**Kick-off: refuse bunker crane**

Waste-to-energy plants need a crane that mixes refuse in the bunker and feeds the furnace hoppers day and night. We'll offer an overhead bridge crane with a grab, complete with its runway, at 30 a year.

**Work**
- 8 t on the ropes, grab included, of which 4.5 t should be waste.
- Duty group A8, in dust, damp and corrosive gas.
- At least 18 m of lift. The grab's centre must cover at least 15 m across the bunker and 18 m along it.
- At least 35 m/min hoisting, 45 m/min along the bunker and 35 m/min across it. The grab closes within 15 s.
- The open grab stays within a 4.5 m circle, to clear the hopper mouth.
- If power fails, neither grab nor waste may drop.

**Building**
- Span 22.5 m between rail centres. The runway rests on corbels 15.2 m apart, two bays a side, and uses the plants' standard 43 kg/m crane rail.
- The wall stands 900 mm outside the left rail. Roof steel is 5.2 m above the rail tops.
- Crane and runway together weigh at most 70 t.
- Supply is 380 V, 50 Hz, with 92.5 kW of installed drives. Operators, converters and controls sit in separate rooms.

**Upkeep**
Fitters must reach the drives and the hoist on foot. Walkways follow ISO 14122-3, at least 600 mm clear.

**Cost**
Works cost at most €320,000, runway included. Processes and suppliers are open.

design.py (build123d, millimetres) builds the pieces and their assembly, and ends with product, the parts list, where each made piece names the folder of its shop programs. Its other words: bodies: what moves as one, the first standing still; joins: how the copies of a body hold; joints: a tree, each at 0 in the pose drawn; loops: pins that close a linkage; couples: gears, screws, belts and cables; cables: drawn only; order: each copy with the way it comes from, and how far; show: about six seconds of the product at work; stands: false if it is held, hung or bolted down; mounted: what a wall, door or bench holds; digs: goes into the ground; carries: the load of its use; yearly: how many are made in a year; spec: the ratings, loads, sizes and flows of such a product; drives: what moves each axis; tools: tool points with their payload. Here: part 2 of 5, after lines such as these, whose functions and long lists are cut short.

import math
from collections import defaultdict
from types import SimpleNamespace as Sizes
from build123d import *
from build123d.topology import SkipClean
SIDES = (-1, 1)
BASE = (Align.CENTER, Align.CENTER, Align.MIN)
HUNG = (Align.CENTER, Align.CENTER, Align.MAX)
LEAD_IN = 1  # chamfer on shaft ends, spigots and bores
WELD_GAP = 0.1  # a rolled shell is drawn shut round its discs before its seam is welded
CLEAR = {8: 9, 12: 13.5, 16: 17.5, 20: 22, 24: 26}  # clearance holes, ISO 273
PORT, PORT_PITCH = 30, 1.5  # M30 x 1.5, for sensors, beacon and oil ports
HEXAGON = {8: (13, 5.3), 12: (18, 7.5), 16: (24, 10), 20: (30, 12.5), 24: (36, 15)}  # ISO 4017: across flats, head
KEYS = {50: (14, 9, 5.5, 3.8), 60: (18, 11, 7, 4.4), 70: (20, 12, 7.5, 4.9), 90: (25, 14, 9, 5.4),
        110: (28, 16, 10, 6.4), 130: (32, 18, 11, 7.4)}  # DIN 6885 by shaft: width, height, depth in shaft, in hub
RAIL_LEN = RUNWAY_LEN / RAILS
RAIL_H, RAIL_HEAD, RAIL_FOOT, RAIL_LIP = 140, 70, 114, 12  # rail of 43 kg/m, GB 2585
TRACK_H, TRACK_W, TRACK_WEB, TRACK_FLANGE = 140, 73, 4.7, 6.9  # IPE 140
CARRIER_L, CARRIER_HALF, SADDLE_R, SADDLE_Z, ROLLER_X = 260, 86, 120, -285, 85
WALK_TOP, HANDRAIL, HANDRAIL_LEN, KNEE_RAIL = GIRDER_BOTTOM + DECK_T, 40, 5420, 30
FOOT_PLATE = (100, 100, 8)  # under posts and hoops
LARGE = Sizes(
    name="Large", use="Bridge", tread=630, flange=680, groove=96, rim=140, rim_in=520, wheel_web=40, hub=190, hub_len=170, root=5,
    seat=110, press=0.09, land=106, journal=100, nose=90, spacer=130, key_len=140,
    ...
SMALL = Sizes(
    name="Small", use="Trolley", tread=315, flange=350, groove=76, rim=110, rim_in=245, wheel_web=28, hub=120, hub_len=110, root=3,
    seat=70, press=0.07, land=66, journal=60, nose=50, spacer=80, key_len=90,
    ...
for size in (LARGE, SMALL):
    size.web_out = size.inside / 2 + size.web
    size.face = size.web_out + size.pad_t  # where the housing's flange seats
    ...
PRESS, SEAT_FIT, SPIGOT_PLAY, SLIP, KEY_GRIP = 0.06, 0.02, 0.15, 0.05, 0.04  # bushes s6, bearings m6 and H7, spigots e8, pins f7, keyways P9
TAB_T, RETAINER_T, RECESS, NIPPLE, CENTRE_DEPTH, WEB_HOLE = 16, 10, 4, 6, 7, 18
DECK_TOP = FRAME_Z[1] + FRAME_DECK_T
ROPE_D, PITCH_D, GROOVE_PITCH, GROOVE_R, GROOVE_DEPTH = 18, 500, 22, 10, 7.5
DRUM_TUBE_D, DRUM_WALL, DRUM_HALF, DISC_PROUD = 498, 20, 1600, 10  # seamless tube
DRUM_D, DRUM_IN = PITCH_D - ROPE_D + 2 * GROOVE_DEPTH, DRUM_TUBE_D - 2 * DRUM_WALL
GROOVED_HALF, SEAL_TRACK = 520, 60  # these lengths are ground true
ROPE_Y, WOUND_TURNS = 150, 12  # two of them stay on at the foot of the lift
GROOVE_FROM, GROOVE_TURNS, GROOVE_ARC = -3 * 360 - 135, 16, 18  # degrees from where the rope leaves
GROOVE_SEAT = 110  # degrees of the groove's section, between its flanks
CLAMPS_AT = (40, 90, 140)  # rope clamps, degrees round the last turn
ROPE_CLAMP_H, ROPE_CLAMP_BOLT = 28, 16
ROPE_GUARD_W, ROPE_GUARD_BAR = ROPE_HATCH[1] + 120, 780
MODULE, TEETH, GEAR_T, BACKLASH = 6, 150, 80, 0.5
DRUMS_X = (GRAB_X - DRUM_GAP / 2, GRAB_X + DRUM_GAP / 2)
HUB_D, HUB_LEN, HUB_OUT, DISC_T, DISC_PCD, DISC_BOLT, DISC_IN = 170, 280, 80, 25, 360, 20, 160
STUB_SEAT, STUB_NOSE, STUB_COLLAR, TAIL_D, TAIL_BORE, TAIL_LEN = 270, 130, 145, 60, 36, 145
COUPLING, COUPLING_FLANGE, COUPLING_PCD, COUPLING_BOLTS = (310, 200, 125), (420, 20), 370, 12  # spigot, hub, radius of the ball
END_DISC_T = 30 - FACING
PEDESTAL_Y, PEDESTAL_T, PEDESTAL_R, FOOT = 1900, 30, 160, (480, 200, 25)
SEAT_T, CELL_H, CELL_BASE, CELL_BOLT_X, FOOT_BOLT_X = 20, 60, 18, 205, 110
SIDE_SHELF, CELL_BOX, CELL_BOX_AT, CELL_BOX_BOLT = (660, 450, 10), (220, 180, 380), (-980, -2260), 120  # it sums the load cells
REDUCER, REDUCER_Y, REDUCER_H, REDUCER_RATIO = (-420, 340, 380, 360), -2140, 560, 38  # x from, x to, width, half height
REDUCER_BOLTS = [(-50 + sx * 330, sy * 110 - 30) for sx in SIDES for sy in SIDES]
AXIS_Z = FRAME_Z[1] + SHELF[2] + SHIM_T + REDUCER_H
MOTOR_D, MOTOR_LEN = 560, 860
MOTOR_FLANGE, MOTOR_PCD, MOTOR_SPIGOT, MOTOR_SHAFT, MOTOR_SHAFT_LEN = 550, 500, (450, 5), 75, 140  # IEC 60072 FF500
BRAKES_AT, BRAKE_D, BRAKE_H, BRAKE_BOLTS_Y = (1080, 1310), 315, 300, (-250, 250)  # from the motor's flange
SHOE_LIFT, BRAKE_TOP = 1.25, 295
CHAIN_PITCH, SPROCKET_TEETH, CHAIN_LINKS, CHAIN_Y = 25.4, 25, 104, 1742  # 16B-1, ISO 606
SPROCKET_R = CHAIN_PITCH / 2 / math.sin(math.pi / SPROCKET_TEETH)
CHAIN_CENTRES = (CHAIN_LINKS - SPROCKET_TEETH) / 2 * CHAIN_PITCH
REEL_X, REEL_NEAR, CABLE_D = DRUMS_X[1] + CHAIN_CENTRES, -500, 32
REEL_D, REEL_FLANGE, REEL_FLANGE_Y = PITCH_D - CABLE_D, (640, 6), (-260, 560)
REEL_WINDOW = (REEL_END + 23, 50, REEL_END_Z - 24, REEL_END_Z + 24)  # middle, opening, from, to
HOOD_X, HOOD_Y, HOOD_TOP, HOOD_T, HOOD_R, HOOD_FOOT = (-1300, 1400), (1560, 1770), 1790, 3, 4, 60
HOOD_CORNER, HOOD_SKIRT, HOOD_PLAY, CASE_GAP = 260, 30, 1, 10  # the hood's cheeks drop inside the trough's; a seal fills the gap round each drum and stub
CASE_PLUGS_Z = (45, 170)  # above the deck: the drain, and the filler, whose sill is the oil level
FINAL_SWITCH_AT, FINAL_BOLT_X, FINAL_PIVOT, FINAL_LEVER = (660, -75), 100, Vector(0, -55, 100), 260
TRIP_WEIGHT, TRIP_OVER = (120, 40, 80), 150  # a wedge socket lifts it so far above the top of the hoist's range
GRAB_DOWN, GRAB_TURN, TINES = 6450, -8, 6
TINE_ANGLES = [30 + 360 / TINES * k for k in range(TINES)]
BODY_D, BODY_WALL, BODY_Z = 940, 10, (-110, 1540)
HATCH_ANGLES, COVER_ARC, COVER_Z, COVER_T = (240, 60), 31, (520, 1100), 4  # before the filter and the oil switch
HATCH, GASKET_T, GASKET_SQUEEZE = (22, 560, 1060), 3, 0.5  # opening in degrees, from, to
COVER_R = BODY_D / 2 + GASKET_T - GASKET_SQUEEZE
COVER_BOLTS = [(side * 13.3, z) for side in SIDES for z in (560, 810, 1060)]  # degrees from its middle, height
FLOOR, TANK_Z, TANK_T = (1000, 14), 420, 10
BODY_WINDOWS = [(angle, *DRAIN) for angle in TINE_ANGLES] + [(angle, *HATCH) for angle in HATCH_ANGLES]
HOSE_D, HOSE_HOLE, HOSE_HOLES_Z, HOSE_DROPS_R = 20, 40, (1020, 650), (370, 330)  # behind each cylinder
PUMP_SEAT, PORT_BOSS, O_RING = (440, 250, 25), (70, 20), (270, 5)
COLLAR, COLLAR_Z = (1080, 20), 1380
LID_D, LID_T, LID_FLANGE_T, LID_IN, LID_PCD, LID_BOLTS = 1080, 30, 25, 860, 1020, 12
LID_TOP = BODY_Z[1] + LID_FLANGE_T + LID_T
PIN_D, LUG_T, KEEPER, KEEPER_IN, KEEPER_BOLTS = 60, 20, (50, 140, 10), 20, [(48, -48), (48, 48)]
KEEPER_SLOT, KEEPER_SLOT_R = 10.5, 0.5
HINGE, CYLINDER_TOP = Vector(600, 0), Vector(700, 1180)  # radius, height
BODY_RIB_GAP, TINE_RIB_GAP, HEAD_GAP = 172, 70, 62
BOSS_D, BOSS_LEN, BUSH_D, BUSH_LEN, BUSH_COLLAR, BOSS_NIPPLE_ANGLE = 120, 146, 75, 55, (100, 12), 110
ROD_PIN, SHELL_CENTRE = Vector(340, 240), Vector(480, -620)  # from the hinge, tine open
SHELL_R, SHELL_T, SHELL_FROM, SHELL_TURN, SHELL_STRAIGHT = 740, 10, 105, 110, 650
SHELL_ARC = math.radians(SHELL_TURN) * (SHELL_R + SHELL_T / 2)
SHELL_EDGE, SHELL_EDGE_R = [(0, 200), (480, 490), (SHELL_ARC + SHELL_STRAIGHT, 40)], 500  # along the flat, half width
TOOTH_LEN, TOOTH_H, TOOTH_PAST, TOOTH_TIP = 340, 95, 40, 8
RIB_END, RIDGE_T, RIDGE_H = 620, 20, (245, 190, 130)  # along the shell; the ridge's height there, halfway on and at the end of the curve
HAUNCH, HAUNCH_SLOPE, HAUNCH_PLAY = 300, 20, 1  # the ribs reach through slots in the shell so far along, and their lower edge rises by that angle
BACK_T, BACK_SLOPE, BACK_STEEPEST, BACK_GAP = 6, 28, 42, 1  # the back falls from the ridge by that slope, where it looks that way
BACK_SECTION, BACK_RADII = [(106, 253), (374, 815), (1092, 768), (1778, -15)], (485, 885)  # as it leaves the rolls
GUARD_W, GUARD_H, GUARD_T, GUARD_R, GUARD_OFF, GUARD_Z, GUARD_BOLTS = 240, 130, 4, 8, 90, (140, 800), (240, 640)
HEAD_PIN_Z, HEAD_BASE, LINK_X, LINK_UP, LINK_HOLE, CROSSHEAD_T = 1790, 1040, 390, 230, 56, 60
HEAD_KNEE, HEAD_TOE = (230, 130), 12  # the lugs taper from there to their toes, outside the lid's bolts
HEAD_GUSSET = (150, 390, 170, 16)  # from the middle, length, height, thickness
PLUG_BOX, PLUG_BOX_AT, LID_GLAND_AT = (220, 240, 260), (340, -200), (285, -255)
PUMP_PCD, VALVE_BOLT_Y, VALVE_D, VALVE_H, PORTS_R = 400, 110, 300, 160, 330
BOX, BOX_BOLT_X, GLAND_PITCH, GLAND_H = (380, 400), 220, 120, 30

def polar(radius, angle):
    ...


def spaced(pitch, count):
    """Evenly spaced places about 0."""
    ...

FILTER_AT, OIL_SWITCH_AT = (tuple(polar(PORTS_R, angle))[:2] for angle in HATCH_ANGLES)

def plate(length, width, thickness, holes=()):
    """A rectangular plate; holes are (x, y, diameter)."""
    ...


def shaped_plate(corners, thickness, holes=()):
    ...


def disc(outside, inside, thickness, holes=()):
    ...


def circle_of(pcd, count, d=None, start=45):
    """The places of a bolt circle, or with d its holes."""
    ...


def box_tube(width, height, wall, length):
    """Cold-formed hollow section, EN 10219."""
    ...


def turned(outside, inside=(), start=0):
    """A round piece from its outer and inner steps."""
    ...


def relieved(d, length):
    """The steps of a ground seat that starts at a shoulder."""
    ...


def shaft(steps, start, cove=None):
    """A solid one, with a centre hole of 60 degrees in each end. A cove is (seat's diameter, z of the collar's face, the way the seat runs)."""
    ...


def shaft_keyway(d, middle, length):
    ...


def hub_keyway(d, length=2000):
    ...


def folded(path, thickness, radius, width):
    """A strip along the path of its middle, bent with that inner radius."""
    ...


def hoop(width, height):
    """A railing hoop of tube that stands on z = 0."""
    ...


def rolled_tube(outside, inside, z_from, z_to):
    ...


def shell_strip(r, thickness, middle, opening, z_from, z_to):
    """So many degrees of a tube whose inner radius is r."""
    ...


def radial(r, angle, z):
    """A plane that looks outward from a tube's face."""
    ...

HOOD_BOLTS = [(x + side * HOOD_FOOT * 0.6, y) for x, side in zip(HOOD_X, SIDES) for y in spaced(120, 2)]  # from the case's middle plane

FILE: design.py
def make_rope_guard():
    """It straddles the rope hatch, clear of the rope clamps."""
    return hoop(ROPE_GUARD_W, AXIS_Z - DECK_TOP - FOOT_PLATE[2])


def make_rope_guard_bar():
    """It runs close along a drum, so that slack ropes can't jump their grooves."""
    return box_tube(KNEE_RAIL, KNEE_RAIL, 2, ROPE_GUARD_BAR)


# Gears and chain run in an oil bath, in a closed case that is split at the drums' axes

HOOD_W = HOOD_Y[1] - HOOD_Y[0]
TROUGH_W = HOOD_W + 2 * (HOOD_T + HOOD_PLAY)
CASE_SEALS_Y = [y + side * (HOOD_T + HOOD_PLAY / 2) for y, side in zip(HOOD_Y, SIDES)]
CASE_ENDS = (HOOD_X[0] - HOOD_T / 2, HOOD_X[1] + HOOD_T / 2)
DRUM_OPENINGS = [(x, d + 2 * CASE_GAP) for x, d in zip((*DRUMS_X, REEL_X), (DRUM_D, DRUM_D, REEL_D))]
STUB_OPENINGS = [(x, LARGE.spacer + 2 * CASE_GAP) for x in (*DRUMS_X, REEL_X)]


def hood_roof(left, right, top):
    return [(left, top - HOOD_CORNER), (left + HOOD_CORNER, top), (right - HOOD_CORNER, top), (right, top - HOOD_CORNER)]


def hood_path():
    (left, right), low = HOOD_X, HOOD_T / 2
    return [(left - HOOD_FOOT, low), (left, low), *hood_roof(left, right, HOOD_TOP - AXIS_Z), (right, low), (right + HOOD_FOOT, low)]


def trough_path():
    (left, right), high, floor = HOOD_X, -HOOD_T / 2, DECK_TOP - AXIS_Z + HOOD_T / 2
    return [(left - HOOD_FOOT, high), (left, high), (left, floor), (right, floor), (right, high), (right + HOOD_FOOT, high)]


def case_band(path, width, plugs=()):
    with BuildPart() as part:
        add(folded(path, HOOD_T, HOOD_R, width))
        with Locations(*[Plane((x, 0, z), z_dir=(0, 1, 0)) for x, z in HOOD_BOLTS]):
            Cylinder(CLEAR[12] / 2, 10, mode=Mode.SUBTRACT)
        for height in plugs:
            with Locations(Plane((HOOD_X[0], DECK_TOP + height - AXIS_Z, 0), z_dir=(1, 0, 0))):
                Cylinder(PORT / 2 + 2, 10, mode=Mode.SUBTRACT)
    return part.part


def make_gear_hood():
    return case_band(hood_path(), HOOD_W)


def make_gear_trough():
    return case_band(trough_path(), TROUGH_W, CASE_PLUGS_Z)


def hood_cheek(openings):
    (left, right), inset = CASE_ENDS, HOOD_T + HOOD_PLAY
    skirt = [(right, 0), (right - inset, 0), (right - inset, -HOOD_SKIRT), (left + inset, -HOOD_SKIRT), (left + inset, 0), (left, 0)]
    with BuildPart() as part:
        with BuildSketch():
            with BuildLine():
                Polyline(*hood_roof(left, right, HOOD_TOP - AXIS_Z + HOOD_T / 2), *skirt, close=True)
            make_face()
            for x, d in openings:
                with Locations((x, -HOOD_SKIRT)):
                    SlotCenterToCenter(2 * HOOD_SKIRT, d, rotation=90, mode=Mode.SUBTRACT)
        extrude(amount=HOOD_T / 2, both=True)
    return part.part


def trough_cheek(openings):
    (left, right), floor = CASE_ENDS, DECK_TOP - AXIS_Z
    return shaped_plate([(left, floor), (right, floor), (right, 0), (left, 0)], HOOD_T, [(x, 0, d) for x, d in openings])


def make_inner_hood_cheek():
    return hood_cheek(DRUM_OPENINGS)


def make_outer_hood_cheek():
    return hood_cheek(STUB_OPENINGS)


def make_inner_trough_cheek():
    return trough_cheek(DRUM_OPENINGS)


def make_outer_trough_cheek():
    return trough_cheek(STUB_OPENINGS)


# ======== Drums

GROOVE_PATH_R = (PITCH_D - ROPE_D) / 2 + GROOVE_R
BALL_UNDERSIZE = 0.036  # of the mill that cuts the grooves, h10
COLLAR_LEN = PEDESTAL_Y - LARGE.bearing[2] - DRUM_HALF - HUB_OUT
STUB_KEY, NOSE_KEY, COUPLING_KEY, SPROCKET_KEY, TAIL_KEY = 220, 250, 140, 56, 70
SPROCKET_LEN = 60


def rope_at(angle):
    """How far from the drum's middle a rope lies, so many degrees on from where it leaves."""
    return ROPE_Y + GROOVE_PITCH * angle / 360


def clamp_bolts(side):
    return [(angle, side * rope_at(360 * (WOUND_TURNS + 1) + angle)) for angle in CLAMPS_AT]


def rope_groove(side):
    """Its turns, each a helix of tangent arcs, and its two round ends."""
    angles = range(GROOVE_FROM, GROOVE_FROM + 360 + 1, GROOVE_ARC)
    spots = [polar(GROOVE_PATH_R, angle) + Vector(0, 0, side * rope_at(angle)) for angle in angles]
    rise = Vector(0, 0, (spots[1] - spots[0]).Z / 2 / math.tan(math.radians(GROOVE_ARC / 2)))
    ways, r = [polar(GROOVE_PATH_R, angle + 90) + rise for angle in angles], GROOVE_R - BALL_UNDERSIZE / 2
    back, ahead = (Plane(spots[0], x_dir=polar(1, GROOVE_FROM), z_dir=ways[0] * way) for way in SIDES)
    with BuildLine() as path:
        for a, b, way in zip(spots, spots[1:], ways):
            TangentArc(a, b, tangent=way)
    marks = (0, 180 - GROOVE_SEAT / 2, 180 + GROOVE_SEAT / 2, 360)
    turn = Solid.sweep(Face(Wire([Edge.make_circle(r, ahead, a, b) for a, b in zip(marks, marks[1:])])), path.wire())
    pitches, end = [Pos(0, 0, side * GROOVE_PITCH * k) for k in range(GROOVE_TURNS + 1)], Solid.make_sphere(r, angle1=0)
    return [*(at * turn for at in pitches[:-1]), back * end, pitches[-1] * (ahead * end)]


def drum_shell(side):
    """Half of a rope drum, from the girth weld at its middle. The lathe doesn't swing it, so it is ground true and its groove is milled"""
    end, ground, raw = DRUM_HALF - DISC_PROUD, DRUM_D / 2, DRUM_TUBE_D / 2
    section = [(DRUM_IN / 2, 0), (ground, 0), (ground, GROOVED_HALF), (raw, GROOVED_HALF), (raw, end - SEAL_TRACK), (ground, end - SEAL_TRACK),
               (ground, end), (DRUM_IN / 2, end)]
    with BuildPart() as part:
        add(revolved([(r, side * z) for r, z in section]))
        with Locations(*[radial(ground, angle, z) for angle, z in clamp_bolts(side)]):
            Hole(ROPE_CLAMP_BOLT / 2, DRUM_WALL + 5)
        with SkipClean():  # the rope's seat and the flanks stay faces of their own
            for length in rope_groove(side):
                add(length, mode=Mode.SUBTRACT, clean=False)
    return part.part


def make_rope_drum_shell():
    return drum_shell(1)


def make_left_hand_drum_shell():
    return drum_shell(-1)


def make_cable_drum_shell():
    """The cable's fixed end goes in by the window, and on through the hollow stub to the slip rings."""
    with BuildPart() as part:
        add(rolled_tube(REEL_D, DRUM_IN, -DRUM_HALF, -REEL_NEAR))
        add(shell_strip(DRUM_IN / 2 - 10, 30, *REEL_WINDOW), mode=Mode.SUBTRACT)
    return part.part


def make_cable_drum_flange():
    return disc(REEL_FLANGE[0], REEL_D + 2 * WELD_GAP, REEL_FLANGE[1])


def make_drum_disc():
    """Its hole vents the room behind it."""
    return disc(DRUM_IN - 2 * WELD_GAP, HUB_D + 2 * WELD_GAP, DISC_T, [(DISC_PCD / 2, 0, DISC_T + 1)])


def make_gear_disc():
    """Faced and tapped in the welded drum."""
    return disc(DRUM_IN - 2 * WELD_GAP, HUB_D + 2 * WELD_GAP, END_DISC_T, circle_of(DISC_PCD, 6, DISC_BOLT, 0))


def make_coupling_disc():
    """Faced, bored and tapped in the welded drum."""
    return disc(DRUM_IN - 2 * WELD_GAP, COUPLING[0], END_DISC_T, circle_of(COUPLING_PCD, COUPLING_BOLTS, DISC_BOLT))


def make_drum_hub():
    with BuildPart() as part:
        add(turned([(HUB_D - SPIGOT_PLAY, HUB_LEN)], [(LARGE.seat, HUB_LEN)], -HUB_LEN))
        add(hub_keyway(LARGE.seat), mode=Mode.SUBTRACT)
    return part.part


def stub(journal, end=(), bore=0, keyways=()):
    """A drum's stub shaft; z = 0 is the collar's face on the hub."""
    seat = LARGE.seat + LARGE.press
    steps = [(seat, STUB_SEAT), (LARGE.spacer, COLLAR_LEN), *relieved(LARGE.journal + SEAT_FIT, journal), *end]
    with BuildPart() as part:
        add(shaft(steps, -STUB_SEAT, (seat, 0, -1)))
        if bore:
            Hole(bore / 2)
        for keyway in [(LARGE.seat, -STUB_SEAT / 2, STUB_KEY), *keyways]:
            add(shaft_keyway(*keyway), mode=Mode.SUBTRACT)
    return part.part


JOURNAL_THROUGH = LARGE.bearing[2] + LARGE.cap_t + 8
NOSE_MIDDLE = -REDUCER_Y - DRUM_HALF - HUB_OUT
SPROCKET_MIDDLE = CHAIN_Y + 8 - SPROCKET_LEN / 2 - DRUM_HALF - HUB_OUT
TAIL_MIDDLE = COLLAR_LEN + JOURNAL_THROUGH + TAIL_LEN / 2 + 20
DRIVE_KEYWAYS = [(STUB_NOSE, -HUB_OUT, COUPLING_KEY), (STUB_NOSE, NOSE_MIDDLE, NOSE_KEY)]
SECOND_KEY = Rot(0, 0, 180)  # the coupling has two keys


def make_drive_stub():
    """The reducer carries it, and it carries the hoist drum's near end in the coupling; z = 0 is the collar's face on the coupling's hub."""
    nose, collar = STUB_NOSE - SLIP, NOSE_MIDDLE - REDUCER[2] / 2
    steps = [*relieved(STUB_NOSE + LARGE.press, 2 * HUB_OUT)[::-1], (STUB_COLLAR, collar), (nose, REDUCER[2] + 60)]
    with BuildPart() as part:
        add(shaft(steps, -2 * HUB_OUT, (nose, collar, 1)))
        for keyway in DRIVE_KEYWAYS:
            add(shaft_keyway(*keyway), mode=Mode.SUBTRACT)
        add(SECOND_KEY * shaft_keyway(*DRIVE_KEYWAYS[0]), mode=Mode.SUBTRACT)
    return part.part


def make_chain_stub():
    return stub(LARGE.bearing[2] + 3, keyways=[(LARGE.spacer, SPROCKET_MIDDLE, SPROCKET_KEY)])


def make_tail_stub():
    """Hollow, for the slip rings' leads."""
    return stub(JOURNAL_THROUGH, [(TAIL_D - SLIP, TAIL_LEN)], bore=TAIL_BORE, keyways=[(TAIL_D, TAIL_MIDDLE, TAIL_KEY)])


def make_drum_gear():
    """Involute spur gear, 20 degrees, with hardened teeth; it sits on the hub and is bolted to the drum's end."""
    pitch_r = MODULE * TEETH / 2
    base_r, tip_r, root_r = pitch_r * math.cos(math.radians(20)), pitch_r + MODULE, pitch_r - 1.25 * MODULE

    def half_tooth(r):
        pressure = math.acos(base_r / r)
        involute = math.tan(math.radians(20)) - math.radians(20) - math.tan(pressure) + pressure
        return math.degrees((math.pi * MODULE / 2 - BACKLASH) / 2 / pitch_r + involute)

    radii, step = (root_r, pitch_r, tip_r), 360 / TEETH
    with BuildPart() as part:
        with BuildSketch():
            edges = []
            for k in range(TEETH):
                rising, falling = ([polar(r, k * step + side * half_tooth(r)) for r in radii] for side in SIDES)
                edges += [Edge.make_three_point_arc(*rising), Edge.make_line(rising[2], falling[2]), Edge.make_three_point_arc(*falling[::-1]),
                          Edge.make_line(falling[0], polar(root_r, (k + 1) * step - half_tooth(root_r)))]
            add(Face(Wire(edges)))
            Circle(HUB_D / 2, mode=Mode.SUBTRACT)
            with PolarLocations(305, 6, 30):
                Circle(95, mode=Mode.SUBTRACT)
            with PolarLocations(DISC_PCD / 2, 6):
                Circle(CLEAR[DISC_BOLT] / 2, mode=Mode.SUBTRACT)
        extrude(amount=GEAR_T / 2, both=True)
    return part.part


# ======== Grab

def pin_holes(at, keeper_angle):
    """A pin's bore and the two tapped holes of its keeper, which lies that way."""
    taps = [at + Vector(*p).rotate(Axis.Z, keeper_angle) for p in KEEPER_BOLTS]
    return [(at.X, at.Y, PIN_D)] + [(p.X, p.Y, 12) for p in taps]


def lug(corners, thickness, rounds, holes):
    """A plate whose corners are rounded by the given radii."""
    with BuildPart() as part:
        with BuildSketch() as outline:
            with BuildLine():
                Polyline(*corners, close=True)
            make_face()
            for k, radius in rounds.items():
                fillet(outline.vertices().sort_by_distance(corners[k])[0], radius)
            for x, y, d in holes:
                with Locations((x, y)):
                    Circle(d / 2, mode=Mode.SUBTRACT)
        extrude(amount=thickness / 2, both=True)
    return part.part


def make_grab_housing():
    """Its lower part is the oil tank. The motor's room above it is closed but for its drains; the hoses leave through grommets."""
    with BuildPart() as part:
        add(rolled_tube(BODY_D, BODY_D - 2 * BODY_WALL, *BODY_Z))
        add([shell_strip(BODY_D / 2 - 2 * BODY_WALL, 4 * BODY_WALL, *window) for window in BODY_WINDOWS], mode=Mode.SUBTRACT)
        with Locations(*[radial(BODY_D / 2, angle + off, z) for angle in HATCH_ANGLES for off, z in COVER_BOLTS]):
            Hole(8 / 2, 2 * BODY_WALL)
        with Locations(*[radial(BODY_D / 2, angle, z) for angle in TINE_ANGLES for z in HOSE_HOLES_Z]):
            Hole(HOSE_HOLE / 2, 2 * BODY_WALL)
    return part.part


def hatch_sheet(r, thickness):
    """It runs clockwise from +x."""
    with BuildPart() as part:
        add(shell_strip(r, thickness, -COVER_ARC / 2, COVER_ARC, *COVER_Z))
        with Locations(*[radial(r + thickness, off - COVER_ARC / 2, z) for off, z in COVER_BOLTS]):
            Hole(CLEAR[8] / 2, 2 * thickness)
    return part.part


def make_hatch_cover():
    return hatch_sheet(COVER_R, COVER_T)


def make_hatch_gasket():
    with BuildPart() as part:
        add(hatch_sheet(BODY_D / 2, GASKET_T))
        add(shell_strip(BODY_D / 2 - GASKET_T, 3 * GASKET_T, -COVER_ARC / 2, *HATCH), mode=Mode.SUBTRACT)
    return part.part


def make_grab_floor():
    """The drain plug's head lies sunk in its hole."""
    return disc(FLOOR[0], 50, FLOOR[1])


def make_tank_deck():
    return disc(BODY_D - 2 * BODY_WALL - 2 * WELD_GAP, PUMP_SEAT[1], TANK_T, [(*at, PORT + 4) for at in (FILTER_AT, OIL_SWITCH_AT)])


def make_pump_seat():
    """Welded oil-tight inside and outside; the deck closes its tapped holes from below."""
    return disc(*PUMP_SEAT, circle_of(PUMP_PCD, 4, 16))


def make_port_boss():
    return disc(PORT_BOSS[0], PORT, PORT_BOSS[1])


def make_grab_collar():
    return disc(COLLAR[0], BODY_D + 2 * WELD_GAP, COLLAR[1])


def make_lid_flange():
    return disc(LID_D, LID_IN, LID_FLANGE_T, circle_of(LID_PCD, LID_BOLTS, 20, 15))


def make_grab_lid():
    holes = circle_of(LID_PCD, LID_BOLTS, CLEAR[20], 15) + [(0, side * VALVE_BOLT_Y, CLEAR[16]) for side in SIDES]
    return disc(LID_D, 0, LID_T, holes + [(*LID_GLAND_AT, 80)])


RIB_SLANT = math.degrees(math.asin((BODY_RIB_GAP + LUG_T) / BODY_D))
RIB_SEAT = polar(BODY_D / 2, RIB_SLANT).X
RIB_ROOT = RIB_SEAT - LUG_T / 2 * math.tan(math.radians(RIB_SLANT))


def body_rib(hand):
    """A pair of them carries a tine's hinge and the top of its cylinder. Its root is bevelled to lie on the round housing."""
    low, top, waist = BODY_Z[0], COLLAR_Z, 555
    corners = [(RIB_ROOT, low), (HINGE.X + 95, low), (HINGE.X + 95, 90), (waist, 300), (waist, 880),
               (CYLINDER_TOP.X + 90, 1100), (CYLINDER_TOP.X + 90, 1240), (COLLAR[0] / 2, top), (RIB_ROOT, top)]
    with BuildPart() as part:
        add(lug(corners, LUG_T, {1: 100, 2: 90, 3: 100, 4: 100, 5: 90, 6: 90}, pin_holes(HINGE, 180) + pin_holes(CYLINDER_TOP, 180)))
        split(bisect_by=Plane((RIB_SEAT, 0, 0), z_dir=Vector(1, 0, 0).rotate(Axis.Y, hand * RIB_SLANT)))
    return part.part


def make_left_body_rib():
    return body_rib(-1)


def make_right_body_rib():
    return body_rib(1)


def make_head_lug():
    up, (knee_x, knee_z) = HEAD_PIN_Z - LID_TOP, HEAD_KNEE
    half = [(HEAD_BASE / 2, -up), (HEAD_BASE / 2, HEAD_TOE - up), (knee_x, knee_z - up)]
    corners = [*half, (0, 150), *[(-x, z) for x, z in half[::-1]]]
    return lug(corners, LUG_T, {2: 200, 3: 100, 4: 200}, pin_holes(Vector(), -90))


def make_head_gusset():
    _, length, height, thickness = HEAD_GUSSET
    return shaped_plate([(0, 0), (length, 0), (length, HEAD_TOE), (20, height), (0, height)], thickness)


def make_crosshead():
    """It rocks on the head, so that both pairs of ropes carry alike."""
    half = [(LINK_X + 75, LINK_UP - 60), (LINK_X + 75, LINK_UP + 80)]
    corners = [(0, -125), *half, *[(-x, y) for x, y in half[::-1]]]
    holes = [(0, 0, PIN_D)] + [(side * LINK_X, LINK_UP, LINK_HOLE) for side in SIDES]
    return lug(corners, CROSSHEAD_T, {0: 100, 1: 70, 2: 70, 3: 70, 4: 70}, holes)


def on_shell(along, off):
    """The point that lies so far along the shell's middle, and off outward from there."""
    turn = math.degrees(min(along, SHELL_ARC) / (SHELL_R + SHELL_T / 2))
    normal = polar(1, SHELL_FROM - turn)
    return SHELL_CENTRE + normal * (SHELL_R + SHELL_T / 2 + off) + normal.rotate(Axis.Z, -90) * max(along - SHELL_ARC, 0)


SHELL_LEN = SHELL_ARC + SHELL_STRAIGHT
TOOTH_HEEL = SHELL_LEN + TOOTH_PAST - TOOTH_LEN
ROD_KEEPER_ANGLE = 215
GRAB_LEVEL = -on_shell(SHELL_LEN + TOOTH_PAST, SHELL_T / 2 + TOOTH_TIP).Y  # the teeth touch the heap, z = 0; the pit goes on below
RAIL_LEVEL = GRAB_LEVEL + GRAB_DOWN


def make_tine_rib():
    """Two of them make the tine's root, with its hinge and the rod's pin. Their haunches pass through the shell."""
    back, heel = SHELL_T / 2, polar(95, HAUNCH_SLOPE - 90)
    with BuildPart() as part:
        with BuildSketch():
            with BuildLine():
                ThreePointArc(heel, polar(95, 215), polar(95, 128))
                Line(polar(95, 128), ROD_PIN + polar(90, 128))
                RadiusArc(ROD_PIN + polar(90, 128), ROD_PIN + polar(90, 100), 90)
                TangentArc(ROD_PIN + polar(90, 100), on_shell(RIB_END, RIDGE_H[0]), tangent=polar(1, 10))
                Line(on_shell(RIB_END, RIDGE_H[0]), on_shell(RIB_END, back))
                ThreePointArc(on_shell(RIB_END, back), on_shell((RIB_END + HAUNCH) / 2, back), on_shell(HAUNCH, back))
                Polyline(on_shell(HAUNCH, back), on_shell(HAUNCH, -back), heel)
            make_face()
            Circle(BOSS_D / 2 + WELD_GAP, mode=Mode.SUBTRACT)
            for x, y, d in pin_holes(ROD_PIN, ROD_KEEPER_ANGLE):
                with Locations((x, y)):
                    Circle(d / 2, mode=Mode.SUBTRACT)
        extrude(amount=LUG_T / 2, both=True)
    return part.part


def shell_edge():
    """One edge of the shell's leaf-shaped blank."""
    with BuildLine() as edge:
        FilletPolyline(*SHELL_EDGE, radius=SHELL_EDGE_R)
    return edge.wire()


RIB_SLOT, RIB_SLOTS_AT = (HAUNCH + HAUNCH_PLAY, LUG_T + HAUNCH_PLAY), spaced(TINE_RIB_GAP + LUG_T, 2)


def make_tine_shell():
    edge, half = shell_edge(), SHELL_T / 2
    points = sorted((edge.position_at(k / 60) for k in range(61)), key=lambda p: p.X)
    points = [points[0] * 2 - points[1], *points, points[-1] * 2 - points[-2]]
    with BuildPart() as part:
        with BuildSketch():
            with BuildLine():
                for off in (-half, half):
                    ThreePointArc(on_shell(0, off), on_shell(SHELL_ARC / 2, off), on_shell(SHELL_ARC, off))
                    Line(on_shell(SHELL_ARC, off), on_shell(SHELL_LEN, off))
                for along in (0, SHELL_LEN):
                    Line(on_shell(along, -half), on_shell(along, half))
            make_face()
        extrude(amount=SHELL_EDGE[1][1], both=True)
        for side, keep in zip(SIDES, (Keep.BOTTOM, Keep.TOP)):
            rims = [Edge.make_spline([on_shell(p.X, off) + Vector(0, 0, side * p.Y) for p in points], parameters=range(len(points))) for off in (SHELL_T, -SHELL_T)]
            split(bisect_by=Face.make_surface_from_curves(*rims), keep=keep)
        length, width = RIB_SLOT
        slot = shaped_plate([on_shell(-SHELL_T, -length), on_shell(length, -length), on_shell(length, length), on_shell(-SHELL_T, length)], width)
        with Locations(*[(0, 0, z) for z in RIB_SLOTS_AT]):
            add(slot, mode=Mode.SUBTRACT)
    return part.part


def make_tine_bulkhead():
    """It joins the ends of both ribs to the ridge."""
    return plate(RIDGE_H[0] - SHELL_T / 2, TINE_RIB_GAP, LUG_T)


def make_tine_ridge():
    """The web of the tine's closed section; it stands proud of both backs, most of all before the tooth."""
    stations = (RIB_END, (RIB_END + SHELL_ARC) / 2, SHELL_ARC)
    crest, foot = ([on_shell(*spot) for spot in zip(stations, heights)] for heights in (RIDGE_H, [SHELL_T / 2] * 3))
    with BuildPart() as part:
        with BuildSketch():
            with BuildLine():
                ThreePointArc(*crest)
                Polyline(crest[-1], on_shell(TOOTH_HEEL, TOOTH_H), on_shell(TOOTH_HEEL, SHELL_T / 2), foot[-1])
                ThreePointArc(*foot)
                Line(foot[0], crest[0])
            make_face()
        extrude(amount=RIDGE_T / 2, both=True)
    return part.part


BACK_PLANE = Plane((0, 0, 0), x_dir=polar(1, BACK_STEEPEST - 90), z_dir=Vector(0, 0, 1) - polar(math.tan(math.radians(BACK_SLOPE)), BACK_STEEPEST))


def back_section():
    with BuildLine(BACK_PLANE) as section:
        FilletPolyline(*BACK_SECTION, radius=BACK_RADII)
    return section.wire()


def back_underside():
    """The rolled face, cut to lie on the shell and against rib, ridge and tooth."""
    back, far, root, tip = SHELL_T / 2, 2 * SHELL_R, RIB_END + BACK_GAP, TOOTH_HEEL - BACK_GAP
    with BuildPart() as frame:
        with BuildSketch():
            with BuildLine():
                ThreePointArc(on_shell(-SHELL_R, back), on_shell(SHELL_ARC / 2, back), on_shell(SHELL_ARC, back))
                Polyline(on_shell(SHELL_ARC, back), on_shell(SHELL_LEN + far, back), on_shell(SHELL_LEN + far, -far), on_shell(-SHELL_R, back))
            make_face()
        extrude(amount=far, both=True)
        Box(4 * far, 4 * far, RIDGE_T)
        for along, end, half in ((root, -RIB_END, grip(TINE_RIB_GAP)), (tip, SHELL_LEN + far, TINE_RIB_GAP / 2)):
            add(shaped_plate([on_shell(along, -SHELL_R / 2), on_shell(along, far), on_shell(end, far), on_shell(end, -SHELL_R / 2)], 2 * half))
    rolled = Shell.extrude(Pos(BACK_PLANE.z_dir * SHELL_R / 2) * back_section(), BACK_PLANE.z_dir * -(far + SHELL_R / 2))
    return Shell([face for face in (rolled - frame.part).faces() if face.center().Z > 0])


def make_right_tine_back():
    """With shell and ridge it closes a box. Its square edges leave a V for the welds; the gaps at its notches vent it."""
    underside = back_underside()
    with BuildPart() as part:
        add(Solid.thicken(underside, math.copysign(BACK_T, underside.faces()[0].normal_at().Z)))
    return part.part


def make_left_tine_back():
    return mirror(make_right_tine_back(), Plane.XY)


def make_tine_tooth():
    back, start, tip = SHELL_T / 2, TOOTH_HEEL, SHELL_LEN + TOOTH_PAST
    corners = [(start, back), (start, TOOTH_H), (tip, back + TOOTH_TIP), (tip, back)]
    return shaped_plate([on_shell(*corner) for corner in corners], TINE_RIB_GAP)


def make_hinge_boss():
    """Its nipple feeds the grease room between the two bushes."""
    with BuildPart() as part:
        add(turned([(BOSS_D, BOSS_LEN)], [(BUSH_D, BOSS_LEN)], -BOSS_LEN / 2))
        with Locations(radial(BOSS_D / 2, BOSS_NIPPLE_ANGLE, 0)):
            Hole(NIPPLE / 2, BOSS_D / 2)
    return part.part


def make_hinge_bush():
    return turned([(BUSH_D + PRESS, BUSH_LEN), BUSH_COLLAR], [(PIN_D + SLIP, BUSH_LEN + BUSH_COLLAR[1])], -BUSH_LEN)


def grip(gap):
    """From the middle of a pair of lugs to their outer faces."""
    return gap / 2 + LUG_T


def pin(gap):
    """The keeper plate stands in its slot."""
    with BuildPart() as part:
        add(turned([(PIN_D - SLIP, 2 * grip(gap) + 30)], start=-grip(gap) - 5))
        with BuildSketch(Plane.XZ):
            with Locations((KEEPER_IN, grip(gap))):
                RectangleRounded(PIN_D, KEEPER_SLOT, KEEPER_SLOT_R, align=Align.MIN)
        extrude(amount=PIN_D, both=True, mode=Mode.SUBTRACT)
    return part.part


def make_hinge_pin():
    return pin(BODY_RIB_GAP)


def make_rod_pin():
    return pin(TINE_RIB_GAP)


def make_head_pin():
    return pin(HEAD_GAP)


KEEPER_MIDDLE = KEEPER_IN + KEEPER_SLOT_R + KEEPER[0] / 2


def make_keeper():
    return plate(*KEEPER, [(x - KEEPER_MIDDLE, y, CLEAR[12]) for x, y in KEEPER_BOLTS])

def guard_path():
    w, top = (GUARD_W - GUARD_T) / 2, GUARD_OFF + GUARD_T / 2
    return [(top - GUARD_H, -w), (top, -w), (top, w), (top - GUARD_H, w)]


def make_cylinder_guard():
    with BuildPart() as part:
        add(folded(guard_path(), GUARD_T, GUARD_R, GUARD_Z[1] - GUARD_Z[0]))
        with Locations(*[Plane((GUARD_OFF, 0, z - sum(GUARD_Z) / 2), z_dir=(1, 0, 0)) for z in GUARD_BOLTS]):
            Cylinder(CLEAR[12] / 2, 20, mode=Mode.SUBTRACT)
    return part.part


# ======== Bought parts, modelled simply

NUT_H = 14.4


def hexagon_bolt(d, length):
    across, head = HEXAGON[d]
    with BuildPart() as part:
        with BuildSketch():
            RegularPolygon(across / 2, 6, major_radius=False)
        extrude(amount=head)
        Cylinder(d / 2, length, align=HUNG)
    return part.part


def make_nut():
    """Self-locking, ISO 7040."""
    with BuildPart() as part:
        with BuildSketch():
            RegularPolygon(HEXAGON[12][0] / 2, 6, major_radius=False)
            Circle(12 / 2, mode=Mode.SUBTRACT)
        extrude(amount=10.8)
        with BuildSketch():
            Circle(8)
            Circle(12 / 2, mode=Mode.SUBTRACT)
        extrude(amount=NUT_H)
    return part.part


def make_set_screw():
    with BuildPart() as part:
        Cylinder(8 / 2, 16, align=HUNG)
        chamfer(part.edges().sort_by(Axis.Z)[0], 0.6)
        with BuildSketch():
            RegularPolygon(2, 6, major_radius=False)
        extrude(amount=-4, mode=Mode.SUBTRACT)
    return part.part


def key(d, length):
    """DIN 6885 A, as it lies in a shaft of that size."""
    width, height, depth, _ = KEYS[d]
    with BuildPart() as part:
        with BuildSketch(Plane.YZ.offset(d / 2 - depth)):
            SlotOverall(length - 0.2, width, rotation=90)
        extrude(amount=height)
    return part.part


def stack(*steps, start=0):
    """Cylinders (diameter, length) on top of each other."""
    with BuildPart() as part:
        for d, length in steps:
            with Locations((0, 0, start)):
                Cylinder(d / 2, length, align=BASE)
            start += length
    return part.part


def gland(at, way, d=40, length=GLAND_H):
    """A cable gland or hose port whose mouth lies at that point."""
    return Plane(at, z_dir=way) * stack((d, length + 10), start=-length - 10)


def revolved(points):
    with BuildPart() as part:
        with BuildSketch(Plane.XZ):
            with BuildLine():
                Polyline(*points, close=True)
            make_face()
        revolve(axis=Axis.Z)
    return part.part


def make_runway_rail():
    half = [(RAIL_HEAD / 2, 0), (RAIL_HEAD / 2, -32), (7, -42), (7, -113), (RAIL_HEAD / 2, RAIL_LIP - RAIL_H), (RAIL_FOOT / 2, RAIL_LIP - RAIL_H), (RAIL_FOOT / 2, -RAIL_H)]
    with BuildPart() as part:
        with BuildSketch(Plane.XZ) as section:
            with BuildLine():
                Polyline(*half, *[(-x, z) for x, z in half[::-1]], close=True)
            make_face()
            fillet(section.vertices().group_by(Axis.Y)[-1], 13)
        extrude(amount=RAIL_LEN / 2, both=True)
    return part.part


def make_rail_clip():
    with BuildPart() as part:
        with BuildSketch(Plane.XZ):
            Polygon((0, 0), (60, 0), (60, 14), (30, 32), (-20, 32), (-20, RAIL_LIP), (0, RAIL_LIP), align=None)
        extrude(amount=60, both=True)
    return part.part


def track(length):
    with BuildPart() as part:
        with BuildSketch():
            Rectangle(TRACK_WEB, TRACK_H)
            with GridLocations(0, TRACK_H - TRACK_FLANGE, 1, 2):
                Rectangle(TRACK_W, TRACK_FLANGE)
        extrude(amount=length / 2, both=True)
    return part.part


def make_carrier():
    """Four rollers on the track's lower flange and two under it, two side plates and a cable saddle."""
    inner, low = CARRIER_HALF - 6, SADDLE_Z + 30
    with BuildPart() as part:
        with BuildSketch(Plane.ZY):
            with Locations((0, SADDLE_Z)):
                Circle(SADDLE_R)
            with Locations((0, low)):
                Rectangle(CARRIER_L, CARRIER_L, align=(Align.CENTER, Align.MAX), mode=Mode.SUBTRACT)
            with Locations(*[(x, -TRACK_H / 2 - 15.5) for x in (-ROLLER_X, ROLLER_X)]):
                Circle(15)
        extrude(amount=inner, both=True)
        for side in SIDES:
            with BuildSketch(Plane.ZY.offset(side * inner)):
                with Locations((0, (low + 50) / 2)):
                    RectangleRounded(CARRIER_L, 50 - low, 25)
                with Locations((0, -85)):
                    SlotOverall(80, 50, mode=Mode.SUBTRACT)
            extrude(amount=side * 6)
            with BuildSketch(Plane.ZY.offset(side * inner)):
                with Locations(*[(x, TRACK_FLANGE - TRACK_H / 2 + 40) for x in (-ROLLER_X, ROLLER_X)]):
                    Circle(40)
            extrude(amount=-side * (inner - TRACK_WEB / 2 - 0.5))
            with BuildSketch(Plane.ZY.offset(side * CARRIER_HALF)):  # the nuts of the rollers and of the saddle
                with Locations(*[(x, z) for x in (-ROLLER_X, ROLLER_X) for z in (TRACK_FLANGE - TRACK_H / 2 + 40, low + 30)]):
                    RegularPolygon(15, 6, major_radius=False)
            extrude(amount=side * 14)
    return part.part


def bearing_outer(s):
    (_, outside, width), r = s.bearing, s.ring_d[1] / 2
    return revolved([(outside / 2, 0), (outside / 2, width), (r, width), (r + 3, width * 0.75), (r + 3, width * 0.25), (r, 0)])


def bearing_inner(s):
    """With its rollers."""
    (bore, _, width), (shoulder, r) = s.bearing, [d / 2 for d in s.ring_d]
    half = [(bore / 2, 0), (shoulder, 0), (shoulder, 3), (r - 1, 3), (r + 2.97, width * 0.25)]
    return revolved(half + [(x, width - z) for x, z in half[::-1]])


def lip_seal(bore, outside, width):
    r, out = bore / 2, outside / 2
    return revolved([(out, 0), (out, width), (r + 2, width), (r, 2), (r, 1), (r + 3, 1), (r + 4, width - 3), (out - 3, width - 3), (out - 3, 0)])


def case_seal(d):
    """Its groove takes the cheeks of trough and hood. One lip keeps the oil in, the other the dust out"""
    r, groove = d / 2, HOOD_T + HOOD_PLAY / 2
    root, side = r + CASE_GAP, groove + 3
    half = [(root, groove), (root + 8, groove + 1), (root + 8, side), (r + 3, side), (r, side - 1), (r, side - 2), (r + 4, side - 3)]
    return revolved(half + [(x, -z) for x, z in half[::-1]])


def make_grease_nipple():
    return stack((NIPPLE, 6), (9, 4), (4.5, 4), (6.5, 4), start=-6)


def make_angled_nipple():
    """Its head looks along +y, out of the gap behind a gearbox or switch."""
    with BuildPart() as part:
        add(stack((NIPPLE, 6), (9, 16), start=-6))
        add(Plane((0, 0, 11), z_dir=(0, 1, 0)) * stack((4.5, 10), (6.5, 4)))
    return part.part


def buffer(s):
    d, stud = s.buffer
    with BuildPart() as part:
        Cylinder(d / 2, d, align=BASE)
        fillet(part.edges().sort_by(Axis.Z)[-1], d / 6)
        Cylinder(stud / 2, 25, align=HUNG)
    return part.part


def make_limit_sensor():
    return stack((PORT, 60), (41, 6), (PORT, 10), start=-60)


def drive_sockets(s):
    """The glands for motor and brake, and for the encoder."""
    top = s.gear_from + s.gear_t
    return Vector(0, s.motor_at + s.motor_d / 2 + 90, top + 170), Vector(0, s.motor_at + 70, top + s.motor_len - 30)


def geared_motor(s):
    """Parallel-shaft gearbox on the axle's end, with torque tab, finned motor, brake cowl and encoder."""
    top, body = s.gear_from + s.gear_t, s.motor_len * 0.55
    power, encoder = drive_sockets(s)
    with BuildPart() as part:
        with BuildSketch(Plane.XY.offset(s.gear_from)):
            with Locations((0, s.motor_at / 2)):
                RectangleRounded(s.gear_w, s.motor_at + s.gear_w, s.gear_w / 3)
        extrude(amount=s.gear_t)
        with BuildSketch(Plane.XY.offset(s.gear_from)):
            with Locations((0, s.tab_at - 40)):
                SlotCenterToCenter(80, s.post + 10, rotation=90)
            with Locations((0, s.tab_at)):
                Circle(CLEAR[s.tab_bolt] / 2, mode=Mode.SUBTRACT)
        extrude(amount=TAB_T)
        with Locations((0, s.motor_at)):
            add(stack((s.motor_d, 30), (s.motor_d - 30, body - 30), (s.motor_d, s.motor_len - body - 70), (90, 70), start=top))
        with BuildSketch(Plane.XY.offset(top + 30)):
            with Locations((0, s.motor_at)):
                with PolarLocations(s.motor_d / 2 - 12, 14):
                    Rectangle(20, 6)
        extrude(amount=body - 30)
        with Locations(power - Vector(0, 75, 0)):
            Box(110, 90, 130)
        add([gland(power, (0, 1, 0)), gland(encoder, (0, 1, 0), 20)])
        add(output_sleeve(s, 0.1), mode=Mode.SUBTRACT)
    return part.part


def output_sleeve(s, play=0):
    outside = s.nose + 40 + play
    return stack((outside, 30 - play), (outside + 50, s.gear_t - 60 + 2 * play), (outside, 30 - play), start=s.gear_from)


def motor_output(s):
    """Keyed hollow shaft; a bolt draws its retaining disc onto the axle's end."""
    with BuildPart() as part:
        add(output_sleeve(s))
        Hole(s.nose / 2)
        add(hub_keyway(s.nose), mode=Mode.SUBTRACT)
        add(stack((s.nose + 30, RETAINER_T), start=s.gear_from + s.gear_t))
        Hole(CLEAR[s.tab_bolt] / 2)
    return part.part


HOLLOW_SHAFT, CROWN_WHEEL = STUB_NOSE + 50, 360
MOTOR_BOLTS = circle_of(MOTOR_PCD, 8, start=22.5)
FILTER_HEAD, OIL_UNIT_OUT, OIL_PIPE = (260, 80, 120), 90, 28


def reducer_wheel(play=0):
    half = REDUCER[2] / 2
    return stack((HOLLOW_SHAFT + play, half - 50 - play), (CROWN_WHEEL + play, 100 + 2 * play), (HOLLOW_SHAFT + play, half - 50 - play), start=-half)


def reducer_pinion(play=0):
    start = CROWN_WHEEL / 2 + 1
    return Plane.YZ * stack((150 + play, 40 + 2 * play), (120 + play, REDUCER[1] - MOTOR_SPIGOT[1] - start - 41 - play), start=start - play)


def make_reducer_case():
    """About its hollow shaft, whose +z end faces outward; the motor's flange is at +x."""
    left, right, width, high = REDUCER
    with BuildPart() as part:
        with BuildSketch():
            with Locations(((left + right - 30) / 2, 0)):
                RectangleRounded(right - left - 30, 2 * high, 70)
        extrude(amount=width / 2, both=True)
        with BuildSketch(Plane.XY.offset(30)):
            for side in SIDES:
                with Locations((-50 + side * 215, 40 - REDUCER_H)):
                    Rectangle(150, REDUCER_H - high, align=(Align.CENTER, Align.MIN))
                with Locations((-50 + side * 260, -REDUCER_H)):
                    Rectangle(240, 40, align=(Align.CENTER, Align.MIN))
        extrude(amount=width / 2 - 35, both=True)
        add(Plane.YZ * stack((MOTOR_FLANGE, 30), start=right - 30))
        add(Plane.YZ * stack((MOTOR_SPIGOT[0] + SLIP, 10), start=right - MOTOR_SPIGOT[1] - 1), mode=Mode.SUBTRACT)
        with BuildSketch(Plane.XY.offset(width / 2)):  # ribs and bolt heads round the hub
            with PolarLocations(325, 4, 45):
                Rectangle(130, 24)
            with PolarLocations(280, 8, 22.5):
                RegularPolygon(18, 6, major_radius=False)
            with Locations(*[(left + 45, y) for y in spaced(170, 4)]):
                RegularPolygon(18, 6, major_radius=False)
        extrude(amount=16)
        with Locations((-50, high + 30, 0)):
            Torus(35, 11)  # lifting eye
        add([gland((200, high + 50, 0), (0, 1, 0), 36, 50), gland((left - 14, -150, 0), (-1, 0, 0), 50, 14)])  # breather, oil sight glass
        with Locations(*[Plane((x, 20 - REDUCER_H, -y), z_dir=(0, 1, 0)) for x, y in REDUCER_BOLTS]):
            Cylinder(CLEAR[24] / 2, 41, mode=Mode.SUBTRACT)
        with Locations(Plane.YZ.offset(right)):
            with Locations(*MOTOR_BOLTS):
                Hole(16 / 2, 28)
        add([reducer_wheel(0.1), reducer_pinion(0.1)], mode=Mode.SUBTRACT)
        with Locations((CROWN_WHEEL / 2, 0, 0)):
            Box(6, 100, 100, mode=Mode.SUBTRACT)
    return part.part


def oil_pipe(*corners):
    with BuildPart() as part:
        with BuildLine() as path:
            FilletPolyline(*corners, radius=OIL_PIPE * 1.5)
        with BuildSketch(Plane(path.wire() @ 0, z_dir=path.wire() % 0)):
            Circle(OIL_PIPE / 2)
        sweep(path=path.wire())
    return part.part


def make_reducer_oil_unit():
    """On the case's left wall: the pump that the gears drive, and a duplex filter with its lever and indicator, piped to the top of the case."""
    left, _, _, high = REDUCER
    (length, height, _), head = FILTER_HEAD, high + FILTER_HEAD[1] / 2 - 20
    middle = left - 25 - length / 2
    with BuildPart() as part:
        with Locations((0, 0, OIL_UNIT_OUT)):
            add(Plane((left, -20, 0), z_dir=(-1, 0, 0)) * stack((190, 20), (120, 50), (170, 150), (110, 40)))
            add(Plane((middle, 0, 0), z_dir=(0, 1, 0)) * stack((OIL_PIPE, head)))
            with Locations((middle, head)):
                Box(*FILTER_HEAD)
                add([Plane((x, 0, 0), z_dir=(0, -1, 0)) * stack((104, 70), (88, 190), (36, 20)) for x in spaced(140, 2)])
                add(Plane((-40, 0, 0), z_dir=(0, 1, 0)) * stack((44, height + 10)))
                add(Plane((-40, height - 5, 0), z_dir=(-1, 0, 0)) * stack((22, 170), (34, 80)))
                add(Plane((85, 0, 0), z_dir=(0, 1, 0)) * stack((30, 100), (80, 50), (40, 25)))
            add(oil_pipe((middle + 25, head), (middle + 25, high + 90), (left + 140, high + 90), (left + 140, high)))
            add(oil_pipe((middle, -20), (middle, -230), (left, -230)))
    return part.part


def make_reducer_output():
    """Hollow shaft with its crown wheel inside and the shrink disc outside."""
    half = REDUCER[2] / 2
    with BuildPart() as part:
        add([reducer_wheel(), stack((HOLLOW_SHAFT, 5), (480, 30), (260, 35), (HOLLOW_SHAFT, 20), start=half)])
        with Locations(Plane.XY.offset(half + 70)):
            with PolarLocations(110, 10):
                Cylinder(11, 10, align=BASE)
        with Locations(Plane((0, 0, -half), z_dir=(0, 0, -1))):
            CounterSinkHole((STUB_NOSE - SLIP - PRESS) / 2, STUB_NOSE / 2 + LEAD_IN, counter_sink_angle=90)  # as the shrink disc draws it in
        add(hub_keyway(STUB_NOSE), mode=Mode.SUBTRACT)
    return part.part


def keyed_shaft(d, length, start):
    """A motor's shaft end with its key, along z."""
    with BuildPart() as part:
        add(stack((d, length), start=start))
        with Locations((d / 2, 0, start + length / 2)):
            Box(10, 20, length)
    return part.part


def make_reducer_input():
    depth = MOTOR_SHAFT_LEN + 5
    with BuildPart() as part:
        add(reducer_pinion())
        add(Plane((0, 0, 0), x_dir=(0, 0, -1), z_dir=(1, 0, 0)) * keyed_shaft(MOTOR_SHAFT - SEAT_FIT, depth, REDUCER[1] - depth), mode=Mode.SUBTRACT)
    return part.part


def rotor_core(play=0):
    return stack((90 + play, 150 - play), (290 + play, MOTOR_LEN - 400 + 2 * play), (90 + play, 250 - play))


MOTOR_POWER, MOTOR_ENCODER = Vector(170, -MOTOR_D / 2 - 50, 430), Vector(MOTOR_D / 2 + 20, 0, MOTOR_LEN - 70)


def make_hoist_stator():
    """Flange motor along z from its flange, with its terminal box underneath and the encoder under its cowl."""
    with BuildPart() as part:
        add(stack((MOTOR_FLANGE, 22), (380, 78), (MOTOR_D - 70, MOTOR_LEN - 330), (MOTOR_D, 170), (MOTOR_D - 140, 60)))
        with BuildSketch(Plane.XY.offset(100)):
            with PolarLocations(MOTOR_D / 2 - 22, 28):
                Rectangle(40, 10)
        extrude(amount=MOTOR_LEN - 330)
        with Locations((0, MOTOR_POWER.Y + 20, MOTOR_POWER.Z)):
            Box(280, 180, 420)
        add([gland(MOTOR_POWER, (1, 0, 0), 60), gland(MOTOR_ENCODER, (1, 0, 0), 20)])
        add(rolled_tube(MOTOR_SPIGOT[0], MOTOR_SPIGOT[0] - 60, -MOTOR_SPIGOT[1], 0))
        with Locations(*MOTOR_BOLTS):
            Cylinder(CLEAR[16] / 2, 22, align=BASE, mode=Mode.SUBTRACT)
        add(rotor_core(0.1), mode=Mode.SUBTRACT)
    return part.part


def make_hoist_rotor():
    with BuildPart() as part:
        add([rotor_core(), keyed_shaft(MOTOR_SHAFT, MOTOR_SHAFT_LEN, -MOTOR_SHAFT_LEN), keyed_shaft(MOTOR_SHAFT, BRAKES_AT[1] + 70 - MOTOR_LEN, MOTOR_LEN)])
    return part.part


def make_brake_drum():
    """Keyed, and shrunk on warm."""
    with BuildPart() as part:
        add(stack((BRAKE_D, 140), start=-70))
        with Locations((0, 0, -70), (0, 0, 70)):
            add(disc(BRAKE_D - 40, 130, 110), mode=Mode.SUBTRACT)
        add(keyed_shaft(MOTOR_SHAFT - 2 * SEAT_FIT, 150, -75), mode=Mode.SUBTRACT)
    return part.part


BRAKE_SOCKET = Vector(470, 120, 0)


def make_brake():
    """Base, two levers with their shoes, tie rod, spring tube and thruster; the shoes stand lifted."""
    r = BRAKE_D / 2
    with BuildPart() as part:
        with Locations((30, 10 - BRAKE_H, 0)):
            Box(700, 20, 220)
        with BuildSketch():
            with Locations((-r - 40, BRAKE_TOP), (r + 40, BRAKE_TOP)):
                Rectangle(44, BRAKE_TOP + BRAKE_H - 20, align=(Align.CENTER, Align.MAX))
            with Locations((100, BRAKE_TOP - 25)):
                Rectangle(620, 40)
        extrude(amount=45, both=True)
        with BuildSketch():
            Rectangle(2 * r + 60, 190)
            Circle(r + SHOE_LIFT, mode=Mode.SUBTRACT)
        extrude(amount=65, both=True)
        add(Plane((355, -150, 0), z_dir=(0, 1, 0)) * stack((170, 350), (50, 60)))
        add(Plane((355, 15 - BRAKE_H, 0), z_dir=(0, 1, 0)) * stack((50, 140)))
        add(Plane((-60, 205, 0), z_dir=(1, 0, 0)) * stack((70, 240)))
        add(gland(BRAKE_SOCKET, (1, 0, 0), 24))
        with Locations(*[Plane((x, -BRAKE_H, 0), z_dir=(0, 1, 0)) for x in BRAKE_BOLTS_Y]):
            Cylinder(CLEAR[16] / 2, 41, mode=Mode.SUBTRACT)
    return part.part


def coupling_ball(play=0):
    with BuildPart() as part:
        Sphere(COUPLING[2] + play)
        Cylinder(COUPLING[2] + 5, 80 + 80 * play, mode=Mode.INTERSECT)
        Cylinder(COUPLING[1] / 2 + 30 * play, 2 * HUB_OUT)
    return part.part


def make_coupling_hub():
    """Its ball carries the drum and lets it tilt; the driving keys in the ball are left out"""
    with BuildPart() as part:
        add(coupling_ball())
        Hole(STUB_NOSE / 2)
        add([hub_keyway(STUB_NOSE), SECOND_KEY * hub_keyway(STUB_NOSE)], mode=Mode.SUBTRACT)
    return part.part


def make_coupling_housing():
    """z = 0 is its flange's seat on the drum."""
    with BuildPart() as part:
        add(turned([(COUPLING[0] - SPIGOT_PLAY, 60), COUPLING_FLANGE, (COUPLING[0] - 10, 40)], start=-60))
        add(coupling_ball(0.05), mode=Mode.SUBTRACT)
        with Locations(*circle_of(COUPLING_PCD, COUPLING_BOLTS)):
            Hole(CLEAR[DISC_BOLT] / 2)
    return part.part


FINAL_SOCKET = Vector(0, 80, 50)


def lever_shaft(play=0):
    return Plane(FINAL_PIVOT, z_dir=(0, 1, 0)) * stack((20 + play, 40 - play), (40 + play, 20 + 2 * play))


def make_final_switch():
    with BuildPart() as part:
        Box(140, 100, 160, align=BASE)
        fillet(part.edges().filter_by(Axis.Z), 12)
        add(Pos(0, 0, 3) * plate(2 * FINAL_BOLT_X + 40, 60, 6, [(side * FINAL_BOLT_X, 0, CLEAR[12]) for side in SIDES]))
        add(gland(FINAL_SOCKET, (0, 1, 0), 20))
        add(lever_shaft(0.1), mode=Mode.SUBTRACT)
    return part.part


def make_final_switch_lever():
    """The trip weight holds it level. Once that is lifted, or its cord breaks, the counterweight falls and opens the contacts."""
    with BuildPart() as part:
        with BuildSketch(Plane(FINAL_PIVOT, x_dir=(1, 0, 0), z_dir=(0, -1, 0))):
            with Locations((60 - FINAL_LEVER / 2, 0)):
                SlotCenterToCenter(FINAL_LEVER + 120, 30)
        extrude(amount=4, both=True)
        add([lever_shaft(), gland(FINAL_PIVOT + Vector(160, -46, 0), (0, -1, 0), 90, 40)])
    return part.part


def make_trip_weight():
    """Two halves bolted loosely round one rope."""
    outside, inside, height = TRIP_WEIGHT
    return rolled_tube(outside, inside, 0, height)


CELL_SOCKET = Vector(0, 110, CELL_H / 2)


def make_load_cell():
    with BuildPart() as part:
        Box(FOOT[0] - 20, 160, CELL_BASE, align=BASE)
        Box(200, 160, CELL_H, align=BASE)
        with Locations((0, 0, CELL_H)):
            Box(300, 160, 25, align=HUNG)
            with Locations(*[(side * FOOT_BOLT_X, side * 60) for side in SIDES]):
                Hole(16 / 2, 25)
        with Locations(*[(side * CELL_BOLT_X, 0) for side in SIDES]):
            Hole(CLEAR[16] / 2)
        add(gland(CELL_SOCKET, (0, 1, 0), 16))
    return part.part


CELL_BOX_GLANDS = [Vector(-CELL_BOX[0] / 2 - GLAND_H, y, CELL_BOX[2] - 60) for y in spaced(36, 4)]


def make_summing_box():
    width, depth, height = CELL_BOX
    with BuildPart() as part:
        Box(*CELL_BOX, align=BASE)
        fillet(part.edges().filter_by(Axis.Y).group_by(Axis.Z)[-1], 30)
        add(Pos(0, 0, 3) * plate(60, 2 * CELL_BOX_BOLT + 40, 6, [(0, side * CELL_BOX_BOLT, CLEAR[12]) for side in SIDES]))
        with Locations((0, -depth / 2, height / 2)):
            Box(width - 50, 16, height - 70)
        add([gland(at, (-1, 0, 0), 20) for at in CELL_BOX_GLANDS])
    return part.part


SPROCKET_SCREW_AT = Vector(0, LARGE.spacer / 2 + 16, -8)


def sprocket(bore):
    """Its teeth are at its +z end; its hub takes a set screw."""
    with BuildPart() as part:
        add(stack((170, SPROCKET_LEN - 16), start=-SPROCKET_LEN / 2))
        with BuildSketch(Plane.XY.offset(SPROCKET_LEN / 2 - 16)):
            Circle(SPROCKET_R + 6)
            with PolarLocations(SPROCKET_R, SPROCKET_TEETH):
                Circle(8.2, mode=Mode.SUBTRACT)
        extrude(amount=16)
        Hole((bore + SLIP) / 2)
        add(hub_keyway(bore), mode=Mode.SUBTRACT)
        with Locations(Plane(SPROCKET_SCREW_AT, z_dir=(0, 1, 0))):
            Cylinder(8 / 2, 40, mode=Mode.SUBTRACT)
    return part.part


def make_roller_chain():
    """The link plates of both sides as one band; its rollers are left out"""
    with BuildPart() as part:
        with BuildSketch():
            SlotCenterToCenter(CHAIN_CENTRES, 2 * SPROCKET_R + 21)
            SlotCenterToCenter(CHAIN_CENTRES, 2 * SPROCKET_R - 21, mode=Mode.SUBTRACT)
        extrude(amount=16, both=True)
        with BuildSketch():
            SlotCenterToCenter(CHAIN_CENTRES, 2 * SPROCKET_R + 12.1)
        extrude(amount=8.5, both=True, mode=Mode.SUBTRACT)
    return part.part


TAIL_UNIT_Z, TAIL_TAB = SMALL.post_len, -240
SET_SCREW_AT = Vector(-TAIL_D / 2 - 16, 0, TAIL_UNIT_Z - 11)


def tail_rotor(play=0):
    return stack((80 + play, 20 - play), (100 + play, 40 + 2 * play), (80 + play, 50 + play), start=TAIL_UNIT_Z)


def make_tail_rotor():
    """A key drives it; the set screw in its collar keeps it on."""
    with BuildPart() as part:
        add([tail_rotor(), stack((80, 1), start=TAIL_UNIT_Z - 1), stack((TAIL_D + 32, 20), start=TAIL_UNIT_Z - 21)])
        Cylinder(TAIL_D / 2, 2 * TAIL_LEN, align=BASE, mode=Mode.SUBTRACT)
        add(hub_keyway(TAIL_D), mode=Mode.SUBTRACT)
        with Locations(Plane(SET_SCREW_AT, z_dir=(-1, 0, 0))):
            Cylinder(8 / 2, 20, align=HUNG, mode=Mode.SUBTRACT)
    return part.part


def tail_socket(width):
    return Vector(0, -width / 2 - GLAND_H, TAIL_UNIT_Z + 80)


def tail_unit(width, length, corner):
    """A housing that rides on a drum's tail, held by its torque tab."""
    with BuildPart() as part:
        with BuildSketch(Plane.XY.offset(TAIL_UNIT_Z)):
            RectangleRounded(width, width, corner)
        extrude(amount=length)
        with BuildSketch(Plane.XY.offset(TAIL_UNIT_Z)):
            with Locations((0, TAIL_TAB / 2)):
                SlotCenterToCenter(-TAIL_TAB, 50, rotation=90)
            with Locations((0, TAIL_TAB)):
                Circle(CLEAR[12] / 2, mode=Mode.SUBTRACT)
        extrude(amount=TAB_T)
        add(gland(tail_socket(width), (0, -1, 0), 30))
        add(tail_rotor(0.1), mode=Mode.SUBTRACT)
    return part.part


LIMIT_BOX, ENCODER_BOX, SLIP_RING_BOX = (280, 240, 90), (140, 130, 60), (300, 320, 140)
CAM_BOX, CAM_BOX_AT = (290, 310), (25, 265)


def make_hoist_limit_switch():
    """The worm gear on the drum's tail, and above it the cams under a ribbed, screwed lid."""
    depth = LIMIT_BOX[1] + 30
    with BuildPart() as part:
        add([tail_unit(*LIMIT_BOX), stack((190, 20), (100, 25), start=TAIL_UNIT_Z + LIMIT_BOX[1])])
        with BuildSketch(Plane((*CAM_BOX_AT, TAIL_UNIT_Z))):
            RectangleRounded(*CAM_BOX, 30)
        extrude(amount=depth)
        with BuildSketch(Plane((*CAM_BOX_AT, TAIL_UNIT_Z + depth))):
            with GridLocations(70, 0, 3, 1):
                SlotOverall(CAM_BOX[1] - 70, 24, rotation=90)
            with GridLocations(CAM_BOX[0] - 50, CAM_BOX[1] - 50, 2, 2):
                Circle(9)
        extrude(amount=12)
    return part.part
